**Background**

Window and door shops seal the joint between glass and frame by hand. The work is slow, the bead varies, and corners have to be redone. They need a sealant dispensing table: the glazed sash lies flat, and the machine lays the silicone bead round all four sides. One operator loads it from trolleys.

**Goals**

- Take sashes up to 1,450 x 2,700 mm and down to 350 x 500 mm, 50 to 120 mm high, up to 90 kg.
- Hold each sash square without hand tools. The table carries 200 kg.
- Lay a shaped bead of 12.6 mm² at 140 mm/s, turning the corners without lifting.
- Keep the bead within 0.5 mm of the joint, and follow 3 mm of unevenness in the glass.
- Travel between beads at 300 mm/s or more.

**Constraints**

- 40 machines a year. Works cost: 12,000 euros at most.
- Floor space 5.0 x 3.2 m, including the operator's panel; 3.0 m clear height.
- Mass at most 1,600 kg, for a 2-tonne truck.
- Sashes transfer at 700 to 900 mm above the floor.
- Sealant comes in straight-sided 20-litre pails, 285 mm across and 390 mm high, changed by one person.
- Supply: 220 V, 50 Hz single phase, 5,160 W installed at most; compressed air at 0.6 MPa.
- Emergency stops to ISO 13850 at the loading edge and at the panel. Nothing restarts without a deliberate reset, and no raised part may fall when power goes.
- Indoor workshop with dust and silicone residue, one shift a day. Wearing parts are to be standard catalogue items.

# The design

## What the sash asks of the machine

The longest bead path is 2,700 mm, and the table must fit in 5,000 mm. The bead takes 12.6 mm² x 140 mm/s = 106 mL/min. The nozzle tip has a bevel that shapes the bead, so it must turn with the path. That gives four controlled axes: along, across, up and round.

The hard load is stopping the gantry. With pump and full pail I estimate 350 kg moving. From 333 mm/s in 15 mm the deceleration is 0.333² / (2 x 0.015) = 3.7 m/s², or 1,300 N.

## What moves, and what drives it

| Choice | Taken | Alternative | Why it loses |
|---|---|---|---|
| Motion | Gantry over a still sash | Sash through a fixed portal | 2 x 2,700 = 5,400 mm, over the floor space |
| Long drive | Rack and pinion | 32 mm ball screw, lead 10 | Whirls near 15.1 x 10⁷ x 28 / 3,500² = 345 rpm; 300 mm/s needs 1,800 |
| Reduction | Toothed belt, 26 to 110 | Pinion on the motor shaft | 2 x 2.7 / 0.015 = 360 N; three times that is still under 1,300 N |
| Pump | On the gantry | On the floor | Its hose must follow 3.3 m of travel as well as the 1.7 m across |
| Table | Free rollers | Driven rollers | Motor, chains and guards, for a sash one person can push |

A planetary gearbox would also give the reduction. The cost aim decides for the belt, and for one reduction unit used three times: left, right and on the carriage.

## A bed that keeps its rails straight

The bed is a welded frame of 80 x 120 x 6 tube on eight legs, 735 mm high. Roller tops are at 810 mm.

With the head at one side, that rail carries about 2,000 N. Over the 1,080 mm between legs the tube sags 2,000 x 1,080³ / (48 x 210,000 x 4.17 x 10⁶) = 0.06 mm. With end legs only, the clear span would be 3,520 mm and the sag about 2 mm.

Welding pulls the frame out of true, so the rail seats are ground after stress relief. Each rail then lies against a row of 3 mm pins.

## Pinion force and tooth contact

Each 860 W motor gives 2.7 x 110/26 / 0.015 x 0.9 = 685 N at the rack. The two long-axis motors together give 1,370 N against 1,300 N, with about three times that for short peaks. With the head at one side, the nearer motor needs about 740 N and draws briefly on its peak. At 333 mm/s they turn at only 900 rpm.

The drive plate swings on a pivot, and a spring of about 290 N presses the pinion into the rack. The spring acts 118 mm from the pivot and the pinion 58 mm, so it gives 590 N at the teeth, or about 500 N after the drive's weight. At rated force the teeth push back with 685 x tan 20° = 250 N, plus up to 685 x 15/58 = 177 N from the pivot's offset. The mesh stays closed. At 740 N the two add up to 460 N, too near 500 N while the weights are estimates: gantry and drive must be weighed, and the spring chosen to suit. At peak force the mesh opens: the pinion backs off until the keeper screws stop it, about 0.5 mm.

## Carrying the pump behind the beam

The beam is 120 x 160 x 8 tube. Three 40 x 25 bars carry the pump deck behind it. About 100 kg acts 350 mm from the beam's back face: 981 x 350 / (3 x 4,167) = 27 MPa.

Two 80 mm air cylinders lift the follower plate 450 mm. That leaves 70 mm over the pail's rim. The pail slides in from behind, between two posts, until it meets two locating cones. No cone stands behind it, as a full pail would have to be lifted 40 mm over it. For the same reason the left cylinder's two hoses pass under the deck. Two turning dogs hold the rim down while the follower is drawn out.

## A nozzle that floats under pressure

The nozzle stem slides 5 mm on a spring. Sealant fed from above at 5 MPa would push on its 12 mm guide with 5 x 113 = 565 N and swamp any light spring. It therefore enters from the side, between two equal seals, and the room above the stem is vented.

A 400 W motor turns the spindle through a 4:1 belt, with about 4.8 N m. A slip ring feeds the edge sensor, so no cable winds up.

The slide and hose pull come to about 23 kg, or 226 N. The 16 x 5 ball screw gives 1.27 x 2π / 0.005 x 0.9 = 1,436 N. Such a screw runs back under load, so this motor has a brake.

## Squaring the sash

Two rodless air cylinders of 40 mm bore push the sash sideways against ten acetal stops. Each gives 1,257 x 0.6 = 754 N. A 90 kg sash slides across the rollers' hard plastic sleeves at about 250 N, taking friction as 0.28. Open, the pads stand 1,483 mm from the stops; closed, 283 mm.

## Materials and processes at 40 a year

No shape repays a die or a casting pattern.

| Pieces | Material | Process | What it asks of the shape |
|---|---|---|---|
| Bed, beam | S235 tube and flat | Saw, weld, relieve, grind | Square cuts; raised seats |
| Upright plates, webs | S235 plate | Laser, weld, face | Flat outlines |
| Covers, trays, console | DC01, 1.5 to 3 mm | Laser, brake | Open folds |
| Head plates, bearing blocks | 6061-T6 | Mill, anodise | Bores from few sides |
| Pinion shafts | C45 | Turn, hob, harden teeth, grind seats | Stepped diameters |
| Spindle, stem, union nut | Stainless 303 | Turn, drill | Plugged cross bores |
| Nozzle, stops, pail cones | Acetal | Turn or mill | Solid sections |

Guides, racks, motors, belts, rollers, cylinders, pump, valves and controls are bought.

## Cables, assembly and service

The console's cables to the machine end in one latched connector under the bed. From there the gantry's lines cross the floor under the bed, then pass through an energy chain to the left upright. Those for the carriage go on through the beam to a second chain. Between console and bed the cables lie on the floor, under a bought cable ramp that comes with the machine and is screwed down on site. The ramp isn't in the model yet.

Assembly runs: bed, rails and racks; deck, clamps and rollers; uprights and beam; drives; carriage; slide and head; pump; console and cables. The left upright is dowelled to the beam. The right one finds its rail in the play of its bolts.

The pail is changed from behind, with the gantry parked. The head cover slides off forwards with every hose still connected; only the thin air line in front of it must be held aside.

## Check against the brief

| Target | Verdict |
|---|---|
| Largest and smallest sash | Met: nozzle covers 1,688 x 3,280 mm; clamps 283 to 1,483 mm |
| 50 to 120 mm high | Met: tip reaches from 5 to 205 mm above the rollers; 142 mm free under the pump deck's screw heads |
| 90 kg sash, held square | Push met if friction is as assumed; squareness to be tested |
| 200 kg on table | Frame met: all 1,962 N on one side and the gantry's 2,000 N give 3,962 x 1,080 / (4 x 69,500) = 15 MPa against 235, and 0.12 mm sag; rollers to be load-tested |
| Bead at 140 mm/s, corners without lifting | Nozzle turns 360°; bead to be tested with the real sealant |
| Within 0.5 mm | To be tested |
| 3 mm unevenness | Travel met, 5 mm; spring force to be tested |
| 300 mm/s | Met: 333 |
| Floor space | Met without the fence: about 4.3 x 3.18 m; the mains cord enters the console at the back, as at the side it would add 0.07 m and take the width to 3.25 m |
| Height | Metalwork met: 2.1 m with ram up; hose arch, about 2.5 m, to be measured |
| Mass | Met for the machine: 1,400 kg; the pail lifter and the cable ramp must be chosen to stay within the other 200 kg |
| Transfer height | Met: 810 mm |
| Power | Met: 3,380 W of motors at 80 % plus controls, about 4,500 W |
| Stops and reset | Stops fitted at both places, reset at the panel; the yellow background that ISO 13850 asks for behind each stop button is still to be added; stopping distance to be tested |
| Raised parts | Slide held by its brake, pump by air shut in at a pilot-operated check valve in each ram cylinder's lower port; leakage to be tested. Shut in at the ram valve alone, the air would leave through a torn hose and drop the pump. The ram valve's centre is vented, so that the check valves close |
| Compressed air | Met: cylinder forces are taken at 0.6 MPa |
| Pail, one person | Pail fits; sliding a full one from the lifter in between the posts to be tested |
| Catalogue wearing parts | Missed in part: guides, racks, belts, rollers and seals are, and the clamp pads are bought rubber strip, cut to length; pinion shafts, nozzle and stops are made. Life in dust to be tested. Catalogue parts must replace all three; the bending of a bought pinion's shaft, what keeps a bought nozzle's bevel pointing along the bead, and how a bought stop leads the sash's corner in, are to be worked out |
| Cost | Not costed: parts and hours must be added up against 12,000 euros before release; free rollers, belt reductions, one shared drive unit and die-free parts serve it |

Weak spots:

- The right motor cover passes the console with 500 mm between them, room for a body. With the console 460 mm further in, 40 mm would be left, which can trap a hand. The machine still needs a fence on site. None is drawn, and 3.2 - 3.18 = 0.02 m is left for it: the buyer must be asked for more width, and the guard at the loading edge worked out.
- A full pail must be lifted to a deck 1,000 mm high. To spare backs and feet, a pail lifter with a flat top comes with the machine, not yet drawn and at a cost still to be found, and the pail slides across from it.
- With the pump aboard, stopping the gantry takes nearly all the rated force, and slightly more than that from the motor nearer the head.
- Hard acceleration opens the pinion mesh. With the present spring it opens at about 500 / (0.364 + 15/58) = 800 N at each rack. Once the spring is chosen, the drives must be limited to stay safely below the force at which it lets the mesh open.
- At the front end of travel, the chain's loop stands out about 190 mm past its tray, which must be lengthened to reach under it.

The model below still has the made pinion shafts, nozzle and stops, and its release waits for catalogue parts in their place.

design.py (build123d, millimetres) builds the pieces and their assembly, and ends with product, the parts list, where each made piece names the folder of its shop programs. Its other words: bodies: what moves as one, the first standing still; joins: how the copies of a body hold; joints: a tree, each at 0 in the pose drawn; stops: copies that meet at the end of a range; couples: gears, screws, belts and cables; springs: their two ends; cables: drawn only; order: each copy with the way it comes from, and how far; show: about six seconds of the product at work; carries: the load of its use; yearly: how many are made in a year; spec: the ratings, loads, sizes and flows of such a product; drives: what moves each axis; tools: tool points with their payload. Part 1 of 6:

FILE: design.py
"""Silicone sealing gantry with roller bed, for glazed sashes up to 1450 x 2700."""

from collections import defaultdict
from functools import cache
from math import acos, atan2, cos, degrees, hypot, pi, radians, sin, sqrt, tan

from build123d import *


PX, NX, PY, NY, PZ, NZ = (1, 0, 0), (-1, 0, 0), (0, 1, 0), (0, -1, 0), (0, 0, 1), (0, 0, -1)
SIDES = (-1, 1)  # left, right
CLEAR = {4: 4.5, 5: 5.5, 6: 6.6, 8: 9, 10: 11, 12: 13.5}  # clearance holes
G14, G12 = (13.16, 1.337), (20.96, 1.814)  # ISO 228 G1/4 and G1/2: diameter, pitch
SEAL_14, SEAL_12 = (20.6, 13.7, 2), (28.6, 21.5, 2.5)  # their bonded seals: outside, bore, thickness
SKIN, SHEET = 1.5, 2  # covers and panels; deck, trays and console
LEAD_IN, PRESS, JOURNAL, SLIP = 0.5, 0.02, 0.01, 0.02  # chamfers; interference of bearing seats and of journals; play of slip fits
CLINCH = {4: (5.4, 7.9), 5: (6.4, 8.7)}  # clinch nuts: hole, body
SUNK_HEAD, COUNTERSINK = 8.96, 9.2  # ISO 10642 M4: the head, and its 90 degree countersink

# Bed. Origin: on the floor, under the middle of the front face. Tubes: width, height, wall, corner.
BED_W, BED_L, BED_H = 1650, 3800, 735
BED_TUBE, LEG_TUBE, TIE_TUBE = (80, 120, 6, 9), (80, 140, 6, 9), (80, 80, 5, 8)
OUTER, INNER, MID = BED_W / 2, BED_W / 2 - BED_TUBE[0], BED_L / 2
SIDE_X, TUBE_Z, TIE_Z = (OUTER + INNER) / 2, BED_H - BED_TUBE[1] / 2, 195
LEG_PITCH = (BED_L - LEG_TUBE[1]) / 3
LEG_Y = [LEG_TUBE[1] / 2 + k * LEG_PITCH for k in range(4)]
BAY, BAY_Y = LEG_PITCH - LEG_TUBE[1], [MID + k * LEG_PITCH for k in (-1, 0, 1)]
END_Y = (BED_TUBE[0] / 2, BED_L - BED_TUBE[0] / 2)
FOOT_T, FOOT_OUT, LEVEL_X = 12, 65, 73  # the levelling screw stands LEVEL_X from the leg's middle
GUSSET_T, GUSSET_Y = 6, 57
LEG_H = BED_H - BED_TUBE[1] - FOOT_T
PAD_T, GROUND = 15.5, 0.5  # the seats of rails and racks are ground on the annealed and straightened weldments
PAD_X = OUTER + PAD_T
PANEL_Z, PANEL_H, PANEL_SET, PANEL_LIP = 425, 376, 20, 26
STRIP = (25, 5, 360)
STRIP_HOLES = (-150, 0, 150)
DECK_L = 1230
DECK_Y = [MID + k * DECK_L for k in (-1, 0, 1)]
DECK_HOLES = [(x, s * (DECK_L / 2 - 12)) for x in (-650, 0, 650) for s in SIDES]
SEAM_Y = (MID - DECK_L / 2, MID + DECK_L / 2)  # cross members
SASH_SENSORS = [(600, 380), (600, 2090)]
TRAY_W, TRAY_ENDS, TRAY_Z = 130, {-1: 170, 1: 3630}, TIE_Z + TIE_TUBE[1] / 2
TRAY_HOLES = (-400, 400)
GUARD_L, GUARD_HOLES = 3640, [580 * k for k in range(-3, 4)]
BOX_AT, BOX = (707, 0, 682), (180, 104, 60)
BOX_BUTTONS, BOX_SCREWS, BOX_SIDE_SCREW, BOX_WAY = [(x, -12) for x in (-45, 0, 45)], (-60, 60), 12, 22

# Rollers, edge stops and side clamps
ROLLER_Y = [240, 520, 760, 1000, 1250, 1610, 1970, 2210, 2450, 2690, 2930, 3170]
ROLLER_D, ROLLER_L, ROLLER_Z, ROLLER_SHAFT = 50, 1600, 785, 15
ROLLER_SEAT, ROLLER_BRACKET, ROLLER_FOOT = 805, (80, 4, 20), (790, 32)  # the shaft's end; width, thickness, radius of the head; the foot's screws
STOP_Y = [380, 640, 880, 1125, 1430, 2090, 2330, 2570, 2810, 3050]
FENCE_X, STOP_T, STOP_H, STOP_BASE = 790, 40, 100, 45
STOP_HOLES, STOP_LEAD = [(-24, -10), (-24, 10)], (5, 15, 60)  # the lead-in for the sash's corner: depth, length, from this height up
CLAMP_Y, CLAMP_X, CLAMP_STROKE, CLAMP_L, CLAMP_H = (640, 2330), -560, 1200, 1400, 50
CLAMP_MID = CLAMP_X + CLAMP_STROKE / 2
CLAMP_HOLES = [(CLAMP_MID + s * (CLAMP_L / 2 - 12), t * 22) for s in SIDES for t in SIDES]
CLAMP_AIR, CLAMP_AIR_Y = [CLAMP_MID + s * (CLAMP_L / 2 - 28) for s in SIDES], -72
SLIDER_L, SLIDER_W, SLIDER_H, SLIDER_HOLES = 130, 84, 58, [(s * 40, t * 34) for s in SIDES for t in SIDES]
PUSHER_T, PUSHER_W, PUSHER_REACH, PUSHER_Y, PUSHER_Z = 8, 90, 145, (-115, 180), (23, 110)

# Profile guides: rail width and height, block width, height and length, holes along and across, screw, seat of the rail's screws
GUIDE = {20: (20, 17.5, 44, 30, 77.5, 36, 32, 5, 9), 15: (15, 15, 34, 28, 62, 26, 26, 4, 10)}
BLOCK_THREAD = {20: 6, 15: 5}  # depth of the threads in blocks HGH20CA and HGH15CA
RAIL_PITCH = 120  # a screw in every second hole of the 60 pitch
X_RAIL_Z, X_RAIL_L = 635, 3630
X_RAIL_HOLES = [RAIL_PITCH * k for k in range(-15, 16)]
Y_RAIL_L, Y_RAIL_HOLES = 1920, [-20 + RAIL_PITCH * k for k in range(-7, 9)]
RAIL_PIN, X_RAIL_PINS, Y_RAIL_PINS = (3, 12, 3), [580 * k for k in range(-3, 4)], [440 * k for k in range(-2, 3)]  # each rail lies against a row of pins: size, length, stand-out
PIN_OFF = (GUIDE[20][0] + RAIL_PIN[0]) / 2
Z_RAIL_L, Z_RAIL_HOLES = 502, [-160 + RAIL_PITCH * k for k in range(4)]
ANGLE, ANGLE_HOLES, BUFFER_Z, BUFFER = (70, 10, 55), (28, 52), 42, (30, 20)  # end stops
OVERRUN = 18  # from an X switch to its buffer: the drives stop the gantry in 15
TARGET, TARGET_HOLES = (40, 12, 6), (-12, 12)  # long enough to keep an X switch on through the whole stroke of its buffer

# Reduction unit of X and Y. Origin: on the pinion's axis at the mounting face; the motor lies toward +y
MODULE, PINION_TEETH, BACKLASH = 1.5, 20, 0.1
PINION_R = MODULE * PINION_TEETH / 2
RACK, RACK_HOLE_Y = 20, 11
X_RACK_L, X_RACK_HOLES = 3480, [120 + 240 * k for k in range(-7, 7)]
Y_RACK_L, Y_RACK_HOLES = 1850, [120 + 240 * k for k in range(-4, 4)]
PINION_Z = 695
PINION_D = 20
PINION_SHAFT = [(MODULE * (PINION_TEETH + 2), -43, -23), (26, -23, -15), (PINION_D + JOURNAL, -15, 40), (PINION_D - SLIP, 40, 68)]
PINION_KEY = (6, 20, 54)  # DIN 6885: width, length, middle
SHOULDER, DRIVE_T = 12, 11.8  # the plate swings under the heads of its shoulder screws
CARTRIDGE, CARTRIDGE_BORE = [(56, -15, DRIVE_T), (82, DRIVE_T, 20), (56, 20, 40)], [(47 - PRESS, -15, -1), (41, -1, 26), (47 - PRESS, 26, 40)]
PINION_SPACER = (27, 21, *CARTRIDGE_BORE[1][1:])  # outside, bore, from, to
CARTRIDGE_HOLES = [(s * 24, t * 24) for s in SIDES for t in SIDES]
MOTOR_Y, STANDOFF, MOTOR_PLATE = 150, 60, (130, 100, 8)
MOTOR_Z = DRIVE_T + STANDOFF + MOTOR_PLATE[2]
STANDOFFS = [(s * 55, MOTOR_Y + t * 35) for s in SIDES for t in SIDES]
PIVOT, KEEPERS = (-58, 0), [(47, 94), (-25, 165)]
SPRING_X, SPRING_Y, SPRING_BLOCK_Y, SPRING_SCREWS = 60, (22, 50), 2, (50, 70)
BELT_5M, BELT_3M = (5, 26, 110, 0.57, 15), (3, 32, 128, 0.38, 9)  # HTD: pitch, teeth, teeth, pitch line over the rim, width
BELT_5M_Z, BELT_3M_Z = 55, 215
PULLEY_EDGE = 1  # a pulley's face beyond its belt
SERVO = {80: (70, 90, 19, 35, 6), 60: (50, 70, 14, 30, 5)}  # flange: pilot, bolt circle, shaft, shaft length, key

# Uprights. Origin: on the pinion's axis at the side plate's outer face, as on the right.
BEAM_Y, BEAM_Z, BEAM_L, BEAM_TUBE = 3530, 985, 2080, (120, 160, 8, 12)
UPRIGHT_X, UPRIGHT_Y, PLATE_T = 885, BEAM_Y + BEAM_TUBE[0] / 2, 15
COLUMN_W, COLUMN_L, WEB_T, FACED_T = 135, 200, 8, PLATE_T - GROUND  # cap, foot and the guide blocks' seat are faced after welding
COLUMN_TOP, WEB_BOTTOM, COLUMN_BOTTOM, NOSE = BEAM_Z - 2 * FACED_T - PINION_Z, -60, -150, 240
X_BLOCKS, X_SWITCH, BLOCK_SEAT = (-190, 50), (-130, -29), X_RAIL_Z - PINION_Z + GUIDE[20][2] / 2 + 2
CAP_IN, CAP_HOLE, CAP_BOLTS, CAP_DOWELS = 85, 15, [(x, s * 30) for x in (-50, 30, 105) for s in SIDES], [(-50, 0), (115, 0)]
CABLE_WAY, CABLE_WAY_AT, SKIRT_WAY, WEB_WAY = 44, (68, -25), 102, (85, X_SWITCH[1])
COWL_X, COWL_LAP, SKIRT_T = 260, 20, 3
COWL_SCREWS, SKIRT_SCREWS = [(125, z) for z in (-25, 110, 240)], [(20, -50), (100, -50)]
X_TRAVEL = (ANGLE[0] + BUFFER[1] + NOSE - UPRIGHT_Y, BED_L - ANGLE[0] - BUFFER[1] - COLUMN_L / 2 - UPRIGHT_Y)
X_TARGETS = [UPRIGHT_Y + X_SWITCH[0] + end + s * (TARGET[0] / 2 - OVERRUN) for s, end in zip(SIDES, X_TRAVEL)]

# Beam. Origin: the middle of its lower front edge.
BEAM_PAD_T, TOP_PAD_W, FACE_PAD_W = 10, 100, 30
TOP_Z, TOP_RAIL_Y, FACE_RAIL_Z, Y_PINION, Y_STOP_X = BEAM_TUBE[1] + BEAM_PAD_T, 25, 35, 70, 970
BEAM_EXIT, BEAM_EARTHS, HAND_HOLE, GLAND_PLATE, GLAND_SCREWS = (330, 100), [(450, 125), (250, 125)], 80, (120, 94), (-51, 51)
BEAM_CAP_T, BEAM_CAP_SCREWS = 4, [(0, s * (BEAM_TUBE[1] - BEAM_TUBE[2]) / 2) for s in SIDES] + [(s * (BEAM_TUBE[0] - BEAM_TUBE[2]) / 2, 0) for s in SIDES]
BRACKET, BRACKET_X, BRACKET_Y = (40, 600, 25), (-240, 0, 240), 20  # the pump's three bars, under the beam
Y_TRAY_W, Y_TRAY_L, Y_TRAY_HOLES, Y_TRAY_SCREW = 125, 2000, (-880, -440, 0, 440, 880), 30

# Energy chains: link pitch, outside height and widths, bend
LINK, CHAIN_H, X_CHAIN_W, Y_CHAIN_W, CHAIN_R = 56, 35, 101, 77, 75
X_CHAIN_X, X_CHAIN_BEND, X_CHAIN_LINKS, X_CHAIN_RISE = -900, 1700, 33, 112
Y_CHAIN_Y, Y_CHAIN_BEND, Y_CHAIN_LINKS = 190, -86, 15
CHAIN_FOOT, CHAIN_FOOT_T, CHAIN_END_T, CHAIN_END_HOLES = [(2 * LINK + 32, s * 20) for s in SIDES], 11, 12.5, (-12, 12)
X_CHAIN_END, Y_CHAIN_END, TRAY_WAY = -45, -66, X_CHAIN_BEND + 330

# Head. Origin: as the beam's, HEAD_X to the right.
HEAD_X, HEAD_W = 820, 212
Y_TRAVEL = (BUFFER[1] + HEAD_W / 2 - Y_STOP_X - HEAD_X, Y_STOP_X - BUFFER[1] - HEAD_W / 2 - HEAD_X)
Y_BLOCK_X = Z_RAIL_X = 56
BACK_Y = -BEAM_PAD_T - GUIDE[20][3]
FRONT_Y, CARRIAGE_Z = BACK_Y - PLATE_T, (9, 511)
SHELF_Z, SHELF_END, SHELF_SCREWS, SHELF_WAY = TOP_Z + GUIDE[20][3], 285, (-88, -35, 35, 88), (85, Y_CHAIN_Y)
Y_SWITCHES = [(s * 92, Y_PINION + PINION_R + RACK_HOLE_Y - 1) for s in SIDES]
END_SCREWS, Z_SWITCHES = (-92, -56, 56, 92), (226, 424)
SWITCH_GAP, CARRIAGE_EARTHS, SLIDE_EARTH = 1.5, [(92, 285), (-88, 400)], (-10, 575)
RISER, RISER_LEDGE, RISER_DOWELS, SCREW_Y, BEARING_PLATE_T, STAND = (20, 30), 2, (-220, 140), -80, 20, 60
RISER_SLOT = (14, 8, 13)  # the upper dowel holds a riser sideways only
Z_TRAVEL, Z_BLOCKS = (-120, 80), (170, 390)
Z_BUFFERS, STRIKER, STRIKER_SCREWS = [(s * 86, -74) for s in SIDES], (20, 50, 40), (-10, 10)
STRIKER_Z = (CARRIAGE_Z[0] + BUFFER[1] - Z_TRAVEL[0] + STRIKER[2] / 2, CARRIAGE_Z[1] - BUFFER[1] - Z_TRAVEL[1] - STRIKER[2] / 2)
BALL_SCREW = [(10, 0, 9), (14, 9, 20), (16, 20, 515), (12, 515, 543), (10, 543, 558)]  # 16 x 5, journals 10 and 12
COUPLING_Z, COUPLING_SCREWS = 15, [(-4.5, 7), (-7, 26)]  # tips on the screw's flat and on the motor shaft
NUT_Z, NUT_BLOCK, NUT_BLOCK_SCREWS = 350, (56, 40), [(s * 20, z) for s in SIDES for z in (8, 32)]
NUT_HOLES = [(19 * cos(radians(a)), 19 * sin(radians(a))) for a in (-45, 0, 45, 135, 180, 225)]  # DIN 69051 flange
HOOD_SCREWS = [(BACK_Y - PLATE_T / 2, 260), (BACK_Y - PLATE_T / 2, 470), (130, SHELF_Z + PLATE_T / 2), (265, SHELF_Z + PLATE_T / 2)]
AIR_WAY = (-85, -255)
HOOD_RIDGE, HOOD_EAVE = 170, (SHELF_END + 2, 440)
LOOP_X, LOOP_Y, LOOP_WAY, LOOP_NECK = -70, (20, -170), 34, 30
SLIDE_BACK = FRONT_Y - RISER[1] - GUIDE[15][3]
SLIDE_FRONT, SLIDE_Z = SLIDE_BACK - PLATE_T, (100, 620)
COVER_Y, COVER_Z, COVER_SCREWS, LID_T, LID_SCREWS = -280, 309, (335, 465, 595), 12, (-90, 0, 90)
C_Y, C_BLOCK, C_BLOCK_Z, C_BLOCK_SCREWS = -200, (72, 70), 125, [(s * 22, z) for s in SIDES for z in (140, 180)]
C_PLATE_Z, C_PLATE_T, C_PLATE_SCREWS, C_PLATE_SLOT, C_CENTRES, C_BELT_ANGLE = 227, 10, (-95, -77, 77, 95), (13.5, 5.5), 83, 25  # a 432 belt
C_MOTOR_AT = (-C_CENTRES * cos(radians(C_BELT_ANGLE)), -C_CENTRES * sin(radians(C_BELT_ANGLE)))
C_PLATE_FRONT, C_GUARD_Z, C_GUARD_SCREWS = -68, 197, (36, 52)  # the belt's guard
INDEX_R, HEIGHT_SENSOR = 45, (80, -45)
INDEX_GAP = 1  # the index switch over the aluminium pulley
INDEX_Z = BELT_3M_Z + BELT_3M[4] / 2 + PULLEY_EDGE + INDEX_GAP
SPINDLE_D, SPINDLE_SPACER = 20, (26, 21, C_BLOCK_Z + 12, C_BLOCK_Z + C_BLOCK[1] - 12)
SPINDLE = [(42, 33, 95), (25, 95, C_BLOCK_Z), (SPINDLE_D + JOURNAL, C_BLOCK_Z, 195), (SPINDLE_D - SLIP, 195, 231)]
SPINDLE_KEY, SPINDLE_THREAD = (6, 16, 205), (SPINDLE_D, 1, 221)
STEM_GUIDE, PASSAGE, PORT_DEPTH, VENT = (12, 79), 8, 14, (3, 77)  # bores, and the height at which guide and vent lie
GALLERY_D, GALLERY_Y, GALLERY_Z, STEM_PIN = 5, 12, (49, 90), (4, 40, 67)
STEM, STEM_BORE, STEM_FEED = [(16, -14.5, -12), (18, -12, 2), (22, 2, 8), (11.95, 8, 72)], (5.5, 49.5), (4, 47)
STEM_RELIEF, STEM_WAIST, STEM_GROOVES, STEM_FLATS, FLOAT = (15.6, -1, 2), (9, 42, 52), [(9.5, 37, 39), (9.5, 55, 57)], 19, 5
STEM_SLOT = (STEM_PIN[0] + 0.1, STEM_PIN[2] - FLOAT / 2)
UNION, UNION_BORE = [(24, -18, -2)], [(12.2, -18, -15), (18, -15, -2)]
TIP_Z, NOZZLE_BORE, BEVEL_X, NOZZLE_FLAT, LUG_PLAY = -50, 4, -2.5, -6, 0.1  # the flat lies against the stem's lug, and points the bevel
NOZZLE = [(3.5, TIP_Z), (6, -24), (6, -15), (7.8, -15), (7.8, -12)]  # radius, height
ARM_Z, ARM_T, ARM_R, ARM_HUB = 60, 15, 45, 56
SLIP_RING_Z, SLIP_RING_SCREW = SPINDLE[1][1], (0, 42)
SWIVEL_Z, SWIVEL_H, SWIVEL_FLATS, VALVE_INLET = 249, 40, 36, (28, 62)
SWIVEL_FOOT, VALVE_Z = SPINDLE[-1][2] + SEAL_14[2] - SWIVEL_Z, SWIVEL_Z + SWIVEL_H + SEAL_14[2]
FORK_Z, FORK_T, FORK_W, FORK_SCREWS = 262, 4, 60, [(-15, 290), (15, 290)]
PIPE, PIPE_BORE = [(G12[0], 580, 594), (30, 594, 632), (38, 632, 638), (30, 638, 694), (G12[0], 694, 708)], [(12, 580, 708)]
PIPE_FLATS, PIPE_THREAD, PIPE_NUT_H = (27, 20, 666), (30, 1.5, 623), 15  # flats: across, length, middle
PIPE_RELIEFS = [(18.4, PIPE[0][2] - 3, PIPE[0][2]), (18.4, PIPE[-1][1], PIPE[-1][1] + 3)]
REGULATOR_H, NIPPLE, HOSE_END_L = 70, 12, 75
REGULATOR_Z, INLET_Z = PIPE[0][2] - SEAL_12[2] - REGULATOR_H, PIPE[-1][1] + SEAL_12[2]

# Pump. Origin: the middle of its deck's upper face.
PUMP_Y, PUMP_DECK_T, PUMP_DECK = 470, 15, (640, -160, 185)
PUMP_DECK_SCREWS = [(x, s * 120) for x in BRACKET_X for s in SIDES]
RAM_X, RAM_STROKE, RAM_L, RAM_HOLES = 240, 450, 578, [(s * 36, t * 36) for s in SIDES for t in SIDES]  # ISO 15552, bore 80
CROSSHEAD_Z, CROSSHEAD, TIE_ROD_X, PUMP_SCREWS = 624, (540, 60, 20), 97, (-35, 35)
PAIL = (285, 390, 2)
FOLLOWER, FOLLOWER_BORE = [(270, 10, 50)], [(30, 10, 22), (42.1, 22, 50)]
SPIGOT, SPIGOT_GROOVE = (42, 28, 51), (37.2, 36, 40)  # the pump's foot
WIPERS, BLEED, BLOW_OFF, OUTLET = [(254, 15, 24), (254, 36, 45)], (0, 95), (45, 100), (45, -70, 270)
TIE_ROD, TIE_ROD_RELIEF, TOMMY_HOLE = [(12, 32, 50), (25, 50, CROSSHEAD_Z)], (9.4, 47, 50), (8, 80)
CONE, CONE_HOLE = [(17, 0), (17, 8), (9, 30)], 10  # radius, height; the cones stop the pail's foot, and are set to it in their holes
CONE_R = PAIL[0] / 2 + CONE[0][0] + 1
CONES = [(CONE_R * cos(radians(a)), CONE_R * sin(radians(a))) for a in (225, 315)]  # none behind: the pail slides in from there
POST_X, POST, DOG = 165, [(20, 0, PAIL[1])], (23, 12, 25, 10)  # the dogs hold the rim down as the follower is drawn: nose, heel, width, thickness
KNOB_D = 32  # the pail's rim passes between the dogs' knobs, should it be lifted out
RAM_WAYS = [(228, 162), (282, 173), (-RAM_X, 162), (-RAM_X - 25, 173)]  # the left ram's hoses pass under the deck, behind the brackets

# Console. Origin: on the floor, under the middle of its front.
CONSOLE_AT, CONSOLE_W, CONSOLE_D, PLINTH = (1825, 3620, 0), 360, 350, (400, 420, 30)  # 500 clear of the motor cowl
DESK = [(0, PLINTH[2]), (0, 985), (-70, 985), (-70, 1040), (200, 1120)]
FACE_TILT, FACE_H, ARCH = 15, 250, 90
FACE_D = (CONSOLE_D - DESK[-1][0]) * cos(radians(FACE_TILT))
ARCH_R = ((CONSOLE_W / 2) ** 2 + ARCH**2) / (2 * ARCH)
SCREEN_AT, SCREEN, SCREEN_SCREWS = (-15, 145), (200, 140), [(s * 105, t * 60) for s in SIDES for t in SIDES]
CONSOLE_STOP, CONSOLE_START, CONSOLE_KEYS = (135, 75), (-95, 36), [(-30, 36), (135, 145), (135, 205)]
GEAR_Y, GEAR_Z, BACK_SCREWS = 32, (110, 950), (80, 560, 1060)  # all behind the console's face
FAN_Z, FAN_HOLES = 980, [(s * 52.5, t * 52.5) for s in SIDES for t in SIDES]
CONSOLE_WAY, ISOLATOR_AT, MAINS_AT, BACK_EARTH = (250, 90), (295, 880), (125, 90), (-130, 400)  # the first two in the sides, the others in the back
PLINTH_T, ANCHOR_SLEEVE, ANCHORS = 3, (20, 12), [(s * 150, y) for s in SIDES for y in (100, 320)]  # for the site's four M10 floor anchors

# Bought units that stand on two screws: width, height, depth, screw
UNITS = {
    "Servo drive": (50, 160, 150, 4), "Motion controller": (190, 120, 50, 4), "Safety relay": (25, 100, 110, 4),
    "Power supply": (50, 120, 110, 4), "Breaker": (54, 85, 70, 4), "Control breaker": (36, 85, 70, 4), "Mains filter": (60, 110, 50, 4),
    "Contactor": (45, 80, 85, 4), "Terminal strip": (280, 50, 45, 4), "Signal hub": (50, 90, 25, 4), "Solenoid valve": (40, 70, 35, 4), "Pilot valves": (40, 70, 35, 4),
    "Brake relay": (20, 50, 60, 4), "Base socket": (64, 150, 45, 4),
}
GROMMETS = {"Console grommet": (50, SHEET), "Box grommet": (25, 8), "Frame grommet": (25, 6), "Deck grommet": (16, SHEET), "Web grommet": (10, WEB_T),  # hole, wall
            "Beam grommet": (48, SHEET), "Hood grommet": (LOOP_WAY, SKIN), "Lid grommet": (LOOP_WAY, LID_T), "Air grommet": (12, LID_T), "Pump grommet": (12, PUMP_DECK_T),
            "Column grommet": (CABLE_WAY, 2 * FACED_T + BEAM_TUBE[2])}
EDGINGS = {"Tray edging": (140, 94, SHEET, 90), "Skirt edging": (160, 30, SKIRT_T, 11), "Shelf edging": (80, 24, PLATE_T, 20)}  # slot, wall, gap between the lips
EAR, EAR_T = 7, 3
GEAR = {
    "Servo drive": [(62 * k, 600) for k in range(-2, 3)], "Motion controller": [(-60, 850)], "Safety relay": [(70, 850)], "Power supply": [(130, 850)],
    "Breaker": [(115, 340)], "Control breaker": [(66, 340)], "Mains filter": [(-25, 340)], "Contactor": [(-125, 340)], "Terminal strip": [(0, 180)],
    "Brake relay": [(160, 455)],
}
BED_HUB, BED_VALVE, AIR_UNIT_X, AIR_HOLES, SOCKET_X, PLUG_L = 450, 250, 560, (-45, 45), 520, 60
EARTH_X, GEAR_EARTH, LUG = 680, (130, 250), 18
GANTRY_HUB, MANIFOLD, HEAD_HUB, SLIDE_HUB, SLIDE_VALVE = (255, -105), (255, 120), (55, 400), (70, 520), (-65, 500)


# Features that many pieces share


def aim(at, way, x=None):
    """A place at a point, with its z along way."""
    return Plane(origin=at, x_dir=x, z_dir=way).location


def block(x, y, z, mode=Mode.ADD):
    """A box between limits."""
    with Locations((min(x), min(y), min(z))):
        Box(*(abs(b - a) for a, b in (x, y, z)), align=Align.MIN, mode=mode)


def pegs(points, way, d, length, mode=Mode.ADD):
    """A cylinder from each point along way."""
    with Locations(*(aim(p, way) for p in points)):
        Cylinder(d / 2, length, align=(Align.CENTER, Align.CENTER, Align.MIN), mode=mode)


def holes(points, way, d, depth):
    pegs(points, way, d, depth, Mode.SUBTRACT)


def seat(at, way, d, depth):
    """A bore with a lead-in."""
    holes([at], way, d, depth)
    with Locations(aim(at, way)):
        Cone(d / 2 + LEAD_IN, d / 2, LEAD_IN, align=(Align.CENTER, Align.CENTER, Align.MIN), mode=Mode.SUBTRACT)


def hexagon(at, way, flats, length, mode=Mode.ADD):
    with BuildSketch(Plane(origin=at, z_dir=way)) as outline:
        RegularPolygon(flats / 2, 6, major_radius=False)
    extrude(outline.sketch, length, mode=mode)


def slab(plane, points, thickness, corner=0, mode=Mode.ADD):
    """An outline on plane, extruded along its normal."""
    with BuildSketch(plane) as outline:
        Polygon(*points, align=None)
        if corner:
            fillet(outline.vertices(), corner)
    extrude(outline.sketch, thickness, dir=plane.z_dir, mode=mode)


def slots(plane, points, length, width, depth, turn=0, mode=Mode.SUBTRACT):
    with BuildSketch(plane) as outline:
        with Locations(*points):
            SlotOverall(length, width, rotation=turn)
    extrude(outline.sketch, depth, mode=mode)


def tube(plane, section, length):
    """A hollow section, centred on plane."""
    w, h, wall, r = section
    with BuildSketch(plane) as outline:
        RectangleRounded(w, h, r)
        RectangleRounded(w - 2 * wall, h - 2 * wall, r - wall, mode=Mode.SUBTRACT)
    extrude(outline.sketch, length / 2, both=True)


def bent(plane, points, t, width, inside=None):
    """Sheet bent along points, its middle line, and centred on plane."""
    with BuildSketch(plane) as outline:
        with BuildLine():
            FilletPolyline(*points, radius=(inside or t) + t / 2)
        trace(line_width=t)
    extrude(outline.sketch, width / 2, both=True)


def pan(w, h, depth, t):
    """A folded box, open toward +z."""
    for plane, a, b in ((Plane.XZ, w, h), (Plane.YZ, h, w)):
        e = (a - t) / 2
        bent(plane, [(-e, depth), (-e, t / 2), (e, t / 2), (e, depth)], t, b - 4 * t)


def contour(steps, inside=False):
    """Radius and height along turned steps, every outer corner chamfered."""
    way, points = -1 if inside else 1, []
    for k, (d, a, b) in enumerate(steps):
        r, c = d / 2, way * LEAD_IN
        before, after = (not 0 <= j < len(steps) or way * (d - steps[j][0]) > 2 * LEAD_IN for j in (k - 1, k + 1))
        taper = 2 * LEAD_IN * (k > 0 and 0 < steps[k - 1][0] - d < 0.1)  # leads a bearing onto its journal
        points += [(r - c, a), (r, a + LEAD_IN)] if before else [(r, a + taper)]
        points += [(r, b - LEAD_IN), (r - c, b)] if after else [(r, b)]
    return points


def spun(points, mode=Mode.ADD):
    with BuildSketch(Plane.XZ) as outline:
        Polygon(*points, align=None)
    revolve(outline.sketch, Axis.Z, mode=mode)


def turned(steps, bore=None, grooves=()):
    """A turned body about z."""
    spun(contour(steps) + (contour(bore, True)[::-1] if bore else [(0, steps[-1][2]), (0, steps[0][1])]))
    for d, a, b in grooves:
        spun([(d / 2, a), (d, a), (d, b), (d / 2, b)], Mode.SUBTRACT)


def ring(d, bore, a, b, mode=Mode.ADD):
    spun([(bore / 2, a), (d / 2, a), (d / 2, b), (bore / 2, b)], mode)


def key_depth(width):
    """DIN 6885: depth of the keyway in the shaft."""
    return width / 2 + 0.5


def keyway(d, key):
    width, length, z = key
    slots(Plane.YZ.offset(d / 2 - key_depth(width)), [(0, z)], length, width, width, 90)


def block_holes(size):
    """A guide block's tapped holes: along the rail, across it."""
    return [(s * GUIDE[size][5] / 2, t * GUIDE[size][6] / 2) for s in SIDES for t in SIDES]


def servo_holes(flange):
    a = SERVO[flange][1] / 2 * sin(radians(45))
    return [(s * a, t * a) for s in SIDES for t in SIDES]


def ears(unit, at=(0, 0)):
    """Where a bought unit's two screws stand."""
    return [(at[0], at[1] + s * (UNITS[unit][1] / 2 + EAR)) for s in SIDES]


def rim_radius(belt, large):
    return belt[0] * belt[2 if large else 1] / (2 * pi) - belt[3]


# Bed


def make_leg():
    with BuildPart() as p:
        tube(Plane.XY, LEG_TUBE, LEG_H)
    return p.part


def make_foot_plate():
    with BuildPart() as p:
        block((-LEG_TUBE[0] / 2, LEG_TUBE[0] / 2 + FOOT_OUT), (-LEG_TUBE[1] / 2, LEG_TUBE[1] / 2), (0, FOOT_T))
        fillet(p.edges().filter_by(Axis.Z), 3)
        holes([(LEVEL_X, 0, 0)], PZ, 20, FOOT_T)
    return p.part


def make_foot_gusset():
    with BuildPart() as p:
        slab(Plane.XY.offset(-GUSSET_T / 2), [(0, 0), (FOOT_OUT, 0), (FOOT_OUT, 3), (3, FOOT_OUT), (0, FOOT_OUT)], GUSSET_T)
    return p.part


def make_cross_tie():
    with BuildPart() as p:
        tube(Plane.YZ, TIE_TUBE, 2 * INNER)
    return p.part


def make_rear_tie():
    with BuildPart() as p:
        add(make_cross_tie())
        holes([(SOCKET_X + v, u, -TIE_TUBE[1] / 2) for u, v in ears("Base socket")], PZ, 4, TIE_TUBE[2])
    return p.part


def make_right_tie():
    with BuildPart() as p:
        tube(Plane.XZ, TIE_TUBE, BAY)
    return p.part


def make_left_tie():
    with BuildPart() as p:
        add(make_right_tie())
        holes([(-TIE_TUBE[0] / 2, y, 0) for y in TRAY_HOLES], PX, 5, TIE_TUBE[2])
    return p.part


def make_left_beam():
    with BuildPart() as p:
        tube(Plane.XZ, BED_TUBE, BED_L - 2 * BED_TUBE[0])
        holes([(SIDE_X - ROLLER_FOOT[0], y - MID + s * ROLLER_FOOT[1], BED_TUBE[1] / 2) for y in ROLLER_Y for s in SIDES], NZ, 6, BED_TUBE[2])
    return p.part


def make_right_beam():
    with BuildPart() as p:
        add(mirror(make_left_beam(), Plane.YZ, mode=Mode.PRIVATE))
        holes([(FENCE_X - SIDE_X + u, y - MID + v, BED_TUBE[1] / 2) for y in STOP_Y for u, v in STOP_HOLES], NZ, 6, BED_TUBE[2])
    return p.part


def cross_tube(y, length):
    """A tube across the bed at y, tapped for the deck screws over it."""
    tube(Plane.YZ, BED_TUBE, length)
    screws = [(u, c + v - y, BED_TUBE[1] / 2) for c in DECK_Y for u, v in DECK_HOLES if abs(c + v - y) < BED_TUBE[0] / 2]
    if screws:
        holes(screws, NZ, 5, BED_TUBE[2])


def make_front_beam():
    with BuildPart() as p:
        cross_tube(END_Y[0], BED_W)
        x, y, z = BOX_AT[0], -BED_TUBE[0] / 2, BOX_AT[2] - TUBE_Z
        holes([(x + u, y, z) for u in BOX_SCREWS], PY, 5, BED_TUBE[2])
        holes([(x, y, z + BOX_WAY)], PY, GROMMETS["Box grommet"][0], BED_TUBE[0])  # the button box's cable
    return p.part


def make_rear_beam():
    with BuildPart() as p:
        cross_tube(END_Y[1], BED_W)
        holes([(x, BED_TUBE[0] / 2, 0) for x in [AIR_UNIT_X + u for u in AIR_HOLES] + [EARTH_X]], NY, 5, BED_TUBE[2])
    return p.part


def make_seam_member():
    with BuildPart() as p:
        cross_tube(SEAM_Y[0], 2 * INNER)
    return p.part


def make_cross_member():
    with BuildPart() as p:
        cross_tube(MID, 2 * INNER)
    return p.part


def make_rear_clamp_member():
    with BuildPart() as p:
        tube(Plane.YZ, BED_TUBE, 2 * INNER)
        holes([(x, y, BED_TUBE[1] / 2) for x, y in CLAMP_HOLES], NZ, 6, BED_TUBE[2])
        holes([(x, -BED_TUBE[0] / 2, z) for x, z in ears("Solenoid valve", (BED_VALVE, 0))], PY, 4, BED_TUBE[2])
    return p.part


def make_clamp_member():
    with BuildPart() as p:
        add(make_rear_clamp_member())
        holes([(BED_HUB + v, -BED_TUBE[0] / 2, u) for u, v in ears("Signal hub")], PY, 4, BED_TUBE[2])
    return p.part


def rail_pad(side):
    """Bright flat that carries rail, rack, guard, end stops and switch targets."""
    with BuildPart() as p:
        way, rail, e = (-side, 0, 0), X_RAIL_Z - TUBE_Z, BED_TUBE[1] / 2
        block((0, -side * PAD_T), (-MID, MID), (-e, e))
        holes([(0, y, rail) for y in X_RAIL_HOLES] + [(0, y, PINION_Z + PINION_R + RACK_HOLE_Y - TUBE_Z) for y in X_RACK_HOLES], way, 5, PAD_T)
        holes([(0, y, rail - PIN_OFF) for y in X_RAIL_PINS], way, RAIL_PIN[0], PAD_T)
        holes([(0, s * (MID - ANGLE[0] + u), rail) for s in SIDES for u in ANGLE_HOLES], way, 8, PAD_T)
        holes([(0, y + u - MID, PINION_Z + X_SWITCH[1] - TUBE_Z) for y in X_TARGETS for u in TARGET_HOLES], way, 4, PAD_T)
        holes([(-side * PAD_T / 2, y, BED_TUBE[1] / 2) for y in GUARD_HOLES], NZ, 4, 12)
    return p.part


def make_left_pad():
    return rail_pad(-1)


def make_right_pad():
    return rail_pad(1)


def make_panel_strip():
    with BuildPart() as p:
        Box(*STRIP)
        holes([(0, -STRIP[1] / 2, z) for z in STRIP_HOLES], PY, 5, STRIP[1])
    return p.part


def panel(opening):
    """A raised field between two screwed lips."""
    with BuildPart() as p:
        a, b, lip, face = opening / 2 - 2, opening / 2 - PANEL_LIP, PANEL_SET - SKIN / 2, 4
        bent(Plane.XY, [(-a, lip), (-b, lip), (-b, face), (b, face), (b, lip), (a, lip)], SKIN, PANEL_H)
        holes([(s * (opening - STRIP[0]) / 2, PANEL_SET, z) for s in SIDES for z in STRIP_HOLES], NY, CLEAR[5], SKIN)
    return p.part


def make_end_panel():
    return panel(2 * INNER)


def make_side_panel():
    return panel(BAY)


def make_rear_deck():
    with BuildPart() as p:
        block((-INNER, INNER), (-DECK_L / 2 + 0.5, DECK_L / 2 - 0.5), (0, SHEET))
        holes([(x, y, 0) for x, y in DECK_HOLES], PZ, CLEAR[5], SHEET)
    return p.part


def clamp_deck(k):
    """A deck sheet with the holes of a sash sensor and of a clamp."""
    with BuildPart() as p:
        add(make_rear_deck())
        holes([(SASH_SENSORS[k][0], SASH_SENSORS[k][1] - DECK_Y[k], 0)], PZ, 12.5, SHEET)
        holes([(x, CLAMP_Y[k] + y - DECK_Y[k], 0) for x, y in CLAMP_HOLES], PZ, CLEAR[6], SHEET)
        holes([(x, CLAMP_Y[k] + CLAMP_AIR_Y - DECK_Y[k], 0) for x in CLAMP_AIR], PZ, *GROMMETS["Deck grommet"])  # air lines
    return p.part


def make_front_deck():
    return clamp_deck(0)


def make_middle_deck():
    return clamp_deck(1)


def make_rack_guard():
    with BuildPart() as p:
        bent(Plane.XZ, [(1 - PAD_T, SKIN / 2), (RACK + 4, SKIN / 2), (RACK + 4, -19)], SKIN, GUARD_L)
        holes([(-PAD_T / 2, y, 0) for y in GUARD_HOLES], PZ, CLEAR[4], SKIN)
    return p.part


def bed_tray(half):
    """The front or the rear half of the X chain's tray."""
    e, end, screws = SHEET / 2, TRAY_ENDS[half] - MID, [c + y - MID for c in BAY_Y for y in TRAY_HOLES]
    bent(Plane.XZ.offset(-end / 2), [(-e, -55), (-e, -e), (e - TRAY_W, -e), (e - TRAY_W, 18)], SHEET, abs(end) - 1)
    holes([(0, y, TIE_Z - TRAY_Z) for y in screws if y * half > 0], NX, CLEAR[6], SHEET)


def make_front_tray():
    with BuildPart() as p:
        bed_tray(-1)
        holes([(X_CHAIN_X + OUTER + v, X_CHAIN_BEND + u - MID, 0) for u, v in CHAIN_FOOT], NZ, CLEAR[5], SHEET)
    return p.part


def make_rear_tray():
    with BuildPart() as p:
        bed_tray(1)
        slots(Plane.XY, [(X_CHAIN_X + OUTER, TRAY_WAY - MID)], *EDGINGS["Tray edging"][:2], -SHEET, 90)  # cables come up here
    return p.part


def make_end_stop():
    with BuildPart() as p:
        leg, t, length = ANGLE
        slab(Plane.XZ.offset(-length / 2), [(0, 0), (leg, 0), (leg, t), (t, t), (t, leg), (0, leg)], length)
        holes([(x, 0, 0) for x in ANGLE_HOLES], PZ, CLEAR[8], t)
        holes([(0, 0, BUFFER_Z)], PX, 6, t)
    return p.part


def make_switch_target():
    with BuildPart() as p:
        Box(*TARGET, align=(Align.CENTER, Align.CENTER, Align.MIN))
        with Locations(*((x, 0, TARGET[2]) for x in TARGET_HOLES)):
            CounterSinkHole(CLEAR[4] / 2, COUNTERSINK / 2, counter_sink_angle=90)
    return p.part


def make_button_box():
    with BuildPart() as p:
        pan(*BOX, SKIN)
        holes([(x, -y, 0) for x, y in BOX_BUTTONS], PZ, 22.3, SKIN)  # IEC 60947-5-1, 22 mm
        holes([(-BOX[0] / 2, 0, BOX[2] - BOX_SIDE_SCREW)], PX, CLEAR[4], BOX[0])
    return p.part


def make_button_box_back():
    with BuildPart() as p:
        e = BOX[0] / 2 - SKIN - SHEET / 2
        bent(Plane.XY, [(-e, -22), (-e, -SHEET / 2), (e, -SHEET / 2), (e, -22)], SHEET, BOX[1] - 10)
        holes([(x, 0, 0) for x in BOX_SCREWS], NY, CLEAR[5], SHEET)
        holes([(0, 0, BOX_WAY)], NY, GROMMETS["Box grommet"][0], SHEET)
        holes([(-BOX[0] / 2, -BOX_SIDE_SCREW, 0)], PX, CLINCH[4][0], BOX[0])
    return p.part


# Rollers, edge stops and side clamps. The rollers run free on their brackets; the sash is pushed in by hand.


def make_roller_bracket():
    """Origin: on the roller's axis at the shaft's end; the foot points inward."""
    with BuildPart() as p:
        (w, t, r), base, toe = ROLLER_BRACKET, BED_H - ROLLER_Z, ROLLER_FOOT[0] - ROLLER_SEAT - 12
        bent(Plane.XZ, [(toe, base + t / 2), (t / 2, base + t / 2), (t / 2, r + 1)], t, w)
        with BuildSketch(Plane.YZ.offset(toe)) as outline:
            Polygon((-w / 2, base), (w / 2, base), (w / 2, base + 5 * t), (r, base + 8 * t), (r, 0), (-r, 0), (-r, base + 8 * t), (-w / 2, base + 5 * t), align=None)
            Circle(r)
        extrude(outline.sketch, t - toe, dir=PX, mode=Mode.INTERSECT)
        holes([(0, 0, 0)], PX, CLEAR[8], t)
        holes([(ROLLER_FOOT[0] - ROLLER_SEAT, s * ROLLER_FOOT[1], base) for s in SIDES], PZ, CLEAR[6], t)
    return p.part


def make_edge_stop():
    with BuildPart() as p:
        with BuildSketch(Plane.XZ) as outline:
            Polygon((-42, 0), (34, 0), (34, STOP_H), (0, STOP_H), (0, STOP_BASE), (-42, STOP_BASE), align=None)
            fillet([v for v in outline.vertices() if abs(v.X) < 1 and v.Y < STOP_H - 1], 8.5)
            fillet([v for v in outline.vertices() if v.Y > STOP_H - 1], 4)
        extrude(amount=STOP_T / 2, both=True)
        holes([(x, y, 0) for x, y in STOP_HOLES], PZ, CLEAR[6], STOP_BASE)
        depth, length, low = STOP_LEAD
        for s in SIDES:
            slab(Plane.XY.offset(low), [(0, s * (STOP_T / 2 - length)), (depth, s * STOP_T / 2), (0, s * STOP_T / 2)], STOP_H, mode=Mode.SUBTRACT)
    return p.part


def make_pusher():
    with BuildPart() as p:
        x = PUSHER_T / 2 - PUSHER_REACH
        bent(Plane.XZ, [(SLIDER_L / 2, PUSHER_T / 2), (x, PUSHER_T / 2), (x, PUSHER_Z[1])], PUSHER_T, PUSHER_W, 1.5 * PUSHER_T)
        (a, b), (low, high) = PUSHER_Y, PUSHER_Z
        slab(Plane.YZ.offset(-PUSHER_REACH), [(a, low), (b, low), (b, high), (a, high)], PUSHER_T, 4)
        holes([(x, y, 0) for x, y in SLIDER_HOLES], PZ, CLEAR[6], PUSHER_T)
    return p.part


def make_pusher_pad():
    with BuildPart() as p:
        (a, b), (low, high) = PUSHER_Y, PUSHER_Z
        slab(Plane.YZ, [(a + 2, low + 3.5), (b - 2, low + 3.5), (b - 2, high - 3.5), (a + 2, high - 3.5)], 4)  # strip 80 x 4
    return p.part


# Uprights


def drive_mount(frame):
    """The holes that a reduction unit needs in a plate, whose face is the frame's xy."""
    at = lambda points: [(frame * Pos(x, y)).position for x, y in points]
    way = -Plane(frame).z_dir
    holes(at([(0, 0)]), way, CARTRIDGE[0][0] + 4, PLATE_T)
    holes(at([PIVOT, *KEEPERS]), way, 8, PLATE_T)
    holes(at([(x, SPRING_BLOCK_Y + 10) for x in SPRING_SCREWS]), way, 5, PLATE_T)


def side_plate(side):
    with BuildPart() as p:
        e, way = COLUMN_L / 2, (-side, 0, 0)
        outline = [(e, COLUMN_BOTTOM), (e, COLUMN_TOP), (-e, COLUMN_TOP), (-e, 40), (-e - 40, 0), (-NOSE, -25), (-NOSE, -100), (-e, -100), (-e, COLUMN_BOTTOM)]
        slab(Plane.YZ.offset(-PLATE_T * (side > 0)), outline, PLATE_T, 2)
        block((-side * FACED_T, -side * PLATE_T), (-NOSE, e), (COLUMN_BOTTOM, BLOCK_SEAT), Mode.SUBTRACT)  # the guide blocks' seat
        drive_mount(aim((0, 0, 0), (side, 0, 0), (0, side, 0)))
        holes([(0, y + u, X_RAIL_Z - PINION_Z + v) for y in X_BLOCKS for u, v in block_holes(20)], way, CLEAR[5], PLATE_T)
        holes([(0, *X_SWITCH)], way, 12, PLATE_T)  # M12 x 1
    return p.part


def make_left_side_plate():
    return side_plate(-1)


def make_right_side_plate():
    return side_plate(1)


def make_column_web():
    with BuildPart() as p:
        block((0, COLUMN_W), (-WEB_T / 2, WEB_T / 2), (WEB_BOTTOM, COLUMN_TOP))
        holes([(x, -WEB_T / 2, z) for x, z in COWL_SCREWS], PY, 5, WEB_T)
        holes([(x, -WEB_T / 2, z) for x, z in SKIRT_SCREWS], PY, CLEAR[5], WEB_T)
        holes([(WEB_WAY[0], -WEB_T / 2, WEB_WAY[1])], PY, *GROMMETS["Web grommet"])  # the switch's lead
    return p.part


def make_column_gusset():
    with BuildPart() as p:
        slab(Plane.XZ.offset(-WEB_T / 2), [(0, 0), (-65, 0), (-65, -5), (-5, -100), (0, -100)], WEB_T)
    return p.part


def make_column_cap():
    """The left upright is dowelled to the beam, and leads; the right one finds its rail in the play of its bolts."""
    with BuildPart() as p:
        block((-CAP_IN, COLUMN_W), (-COLUMN_L / 2, COLUMN_L / 2), (0, FACED_T))
        holes([(x, y, 0) for x, y in CAP_BOLTS], PZ, CAP_HOLE, FACED_T)
        holes([(x, y, 0) for x, y in CAP_DOWELS], PZ, 10, FACED_T)
        holes([(*CABLE_WAY_AT, 0)], PZ, CABLE_WAY, FACED_T)
    return p.part


def make_motor_cowl():
    with BuildPart() as p:
        e, x, top = SKIN / 2, COWL_X - SKIN / 2, COLUMN_TOP + 12
        shoulder, knee, step = (COLUMN_W + 25, top), (x, 197), 10
        bent(Plane.XZ, [(COLUMN_W + 1, top), shoulder, knee, (x, step), (COLUMN_W + 2, step), (COLUMN_W + 2, WEB_BOTTOM)], SKIN, COLUMN_L - 2 * SKIN)
        low, high, y = step + 3 * e, knee[1] - 3 * e, COLUMN_L / 2 + e
        bent(Plane.XY.offset((low + high) / 2), [(x - 20, -y), (x, -y), (x, y), (x - 20, y)], SKIN, high - low)
        edge, lap = COWL_X - 2 * SKIN, COLUMN_W - COWL_LAP
        cheek = [(edge, low), (edge, high), (edge - 2, high + 4), (shoulder[0], top), (lap, top), (lap, WEB_BOTTOM), (COLUMN_W + 2, WEB_BOTTOM), (COLUMN_W + 2, low)]
        for s in SIDES:
            slab(Plane.XZ.offset(s * y - e), cheek, SKIN)
        holes([(u, -COLUMN_L, z) for u, z in COWL_SCREWS], PY, CLEAR[5], 2 * COLUMN_L)
    return p.part


def make_column_skirt():
    with BuildPart() as p:
        t, w, h = SKIRT_T, COLUMN_W - 0.5, WEB_BOTTOM + 20 - COLUMN_BOTTOM
        y = COLUMN_L / 2 - WEB_T - t / 2
        bent(Plane.YZ.offset((w - 2 * t) / 2), [(-y, h), (-y, t / 2), (y, t / 2), (y, h)], t, w - 2 * t)
        bent(Plane.XZ, [(0, t / 2), (w - t / 2, t / 2), (w - t / 2, h)], t, 2 * y - 3 * t)
        holes([(x, -COLUMN_L / 2, z - COLUMN_BOTTOM) for x, z in SKIRT_SCREWS], PY, CLINCH[5][0], COLUMN_L)
        holes([(-X_CHAIN_X - UPRIGHT_X, y - X_CHAIN_END, 0) for y in CHAIN_END_HOLES], PZ, CLINCH[5][0], t)
        slots(Plane.XY, [(SKIRT_WAY, 0)], *EDGINGS["Skirt edging"][:2], t, 90)  # cables come up here
    return p.part


# Beam


def make_beam():
    with BuildPart() as p:
        w, h, wall, _ = BEAM_TUBE
        tube(Plane((0, w / 2, h / 2), PY, PX), BEAM_TUBE, BEAM_L)
        holes([(s * (UPRIGHT_X + CABLE_WAY_AT[0]), w / 2 + s * CABLE_WAY_AT[1], 0) for s in SIDES], PZ, CABLE_WAY, wall)
        holes([(BEAM_EXIT[0], w, BEAM_EXIT[1])], NY, HAND_HOLE, wall)  # the cables are drawn in through it and through the ends
        holes([(x, w, Y_TRAY_SCREW) for x in Y_TRAY_HOLES], NY, 6, wall)
        holes([(x, w, z) for x, z in BEAM_EARTHS] + [(BEAM_EXIT[0] + x, w, BEAM_EXIT[1]) for x in GLAND_SCREWS], NY, 5, wall)
        for s in SIDES:
            holes([(s * BEAM_L / 2, w / 2 + y, h / 2 + z) for y, z in BEAM_CAP_SCREWS], (-s, 0, 0), 4, 12)
    return p.part


def make_beam_cap():
    with BuildPart() as p:
        with BuildSketch(Plane.YZ):
            RectangleRounded(BEAM_TUBE[0] + 2, BEAM_TUBE[1] + 2, BEAM_TUBE[3] + 1)
        extrude(amount=BEAM_CAP_T)
        holes([(0, y, z) for y, z in BEAM_CAP_SCREWS], PX, CLEAR[4], BEAM_CAP_T)
    return p.part


def make_gland_plate():
    with BuildPart() as p:
        with BuildSketch():
            RectangleRounded(*GLAND_PLATE, 8)
        extrude(amount=SHEET)
        holes([(0, 0, 0)], PZ, *GROMMETS["Beam grommet"])
        holes([(x, 0, 0) for x in GLAND_SCREWS], PZ, CLEAR[5], SHEET)
    return p.part

def make_beam_foot():
    with BuildPart() as p:
        block((-CAP_IN, COLUMN_W), (-BEAM_TUBE[0] / 2 - 5, BEAM_TUBE[0] / 2 + 5), (0, FACED_T))
        holes([(x, y, 0) for x, y in CAP_BOLTS], PZ, 12, FACED_T)
        for x, y in CAP_DOWELS:
            seat((x, y, 0), PZ, 10, FACED_T)
        holes([(*CABLE_WAY_AT, 0)], PZ, CABLE_WAY, FACED_T)
    return p.part


def make_top_pad():
    with BuildPart() as p:
        y, e, length = BEAM_TUBE[0] / 2, TOP_PAD_W / 2, (-BEAM_L / 2, BEAM_L / 2)
        block(length, (y - e, y + e), (-BEAM_PAD_T, 0))
        holes([(x, TOP_RAIL_Y, 0) for x in Y_RAIL_HOLES] + [(x, Y_PINION + PINION_R + RACK_HOLE_Y, 0) for x in Y_RACK_HOLES], NZ, 5, BEAM_PAD_T)
        holes([(s * (Y_STOP_X + u), y, 0) for s in SIDES for u in ANGLE_HOLES], NZ, 8, BEAM_PAD_T)
        holes([(x, TOP_RAIL_Y - PIN_OFF, 0) for x in Y_RAIL_PINS], NZ, RAIL_PIN[0], BEAM_PAD_T)
    return p.part


def make_face_pad():
    with BuildPart() as p:
        e, length = FACE_PAD_W / 2, (-BEAM_L / 2, BEAM_L / 2)
        block(length, (-BEAM_PAD_T, 0), (-e, e))
        holes([(x, 0, 0) for x in Y_RAIL_HOLES], NY, 5, BEAM_PAD_T)
        holes([(x, 0, -PIN_OFF) for x in Y_RAIL_PINS], NY, RAIL_PIN[0], BEAM_PAD_T)
    return p.part


def make_pump_bracket():
    with BuildPart() as p:
        w, length, h = BRACKET
        slab(Plane.YZ.offset(-w / 2), [(0, 0), (h, -h), (length, -h), (length, 0)], w)
        holes([(0, PUMP_Y - BRACKET_Y + y, 0) for _, y in PUMP_DECK_SCREWS[:2]], NZ, CLEAR[8], h)
    return p.part


def make_beam_tray():
    with BuildPart() as p:
        e = SHEET / 2
        bent(Plane.YZ, [(e, 45), (e, e), (Y_TRAY_W - e, e), (Y_TRAY_W - e, 18)], SHEET, Y_TRAY_L)
        holes([(x, 0, Y_TRAY_SCREW) for x in Y_TRAY_HOLES], PY, CLEAR[6], SHEET)
        holes([(Y_CHAIN_BEND + u, Y_CHAIN_Y - BEAM_TUBE[0] + v, 0) for u, v in CHAIN_FOOT], PZ, CLEAR[5], SHEET)
    return p.part


# Reduction unit


def make_drive_plate():
    with BuildPart() as p:
        top = MOTOR_Y + MOTOR_PLATE[1] / 2
        outline = [(-32, -36), (32, -36), (32, -20), (38, -10), (38, SPRING_Y[1]), (74, SPRING_Y[1]), (74, 70), (65, 80),
            (65, top), (-65, top), (-65, 60), (-74, 20), (-74, -14), (-32, -14)]
        slab(Plane.XY, outline, DRIVE_T, 4)
        holes([(0, 0, 0)], PZ, CARTRIDGE[0][0] + 0.3, DRIVE_T)
        holes([(x, y, 0) for x, y in CARTRIDGE_HOLES], PZ, 5, DRIVE_T)
        holes([(x, y, 0) for x, y in STANDOFFS], PZ, 6, DRIVE_T)
        holes([(*PIVOT, 0)], PZ, 10, DRIVE_T)
        holes([(x, y, 0) for x, y in KEEPERS], PZ, 13, DRIVE_T)
        holes([(SPRING_X, SPRING_Y[1], SHOULDER / 2)], PY, 6, 18)
    return p.part


def make_motor_plate():
    with BuildPart() as p:
        w, h, t = MOTOR_PLATE
        with BuildSketch():
            RectangleRounded(w, h, 6)
            Circle(SERVO[80][0] / 2 + 0.2, mode=Mode.SUBTRACT)
        extrude(amount=-t)
        slots(Plane.XY, [(x, y - MOTOR_Y) for x, y in STANDOFFS], 14, CLEAR[6], -t, 90)  # to tension the belt
        holes([(x, y, 0) for x, y in servo_holes(80)], NZ, 5, t)
    return p.part


def make_spring_block():
    with BuildPart() as p:
        block((SPRING_X - 17, SPRING_X + 17), (SPRING_BLOCK_Y, SPRING_Y[0]), (0, SHOULDER))
        holes([(x, SPRING_BLOCK_Y + 10, 0) for x in SPRING_SCREWS], PZ, CLEAR[5], SHOULDER)
        holes([(SPRING_X, SPRING_BLOCK_Y, SHOULDER / 2)], PY, CLEAR[6], SPRING_Y[0] - SPRING_BLOCK_Y)
    return p.part


def make_mesh_spring():
    with BuildPart() as p:
        ring(11.5, 7, 0, SPRING_Y[1] - SPRING_Y[0])
    return p.part


def make_bearing_cartridge():
    with BuildPart() as p:
        turned(CARTRIDGE, CARTRIDGE_BORE)
        holes([(x, y, CARTRIDGE[1][1]) for x, y in CARTRIDGE_HOLES], PZ, CLEAR[5], CARTRIDGE[1][2] - CARTRIDGE[1][1])
    return p.part


def make_pinion_spacer():
    with BuildPart() as p:
        ring(*PINION_SPACER)
    return p.part
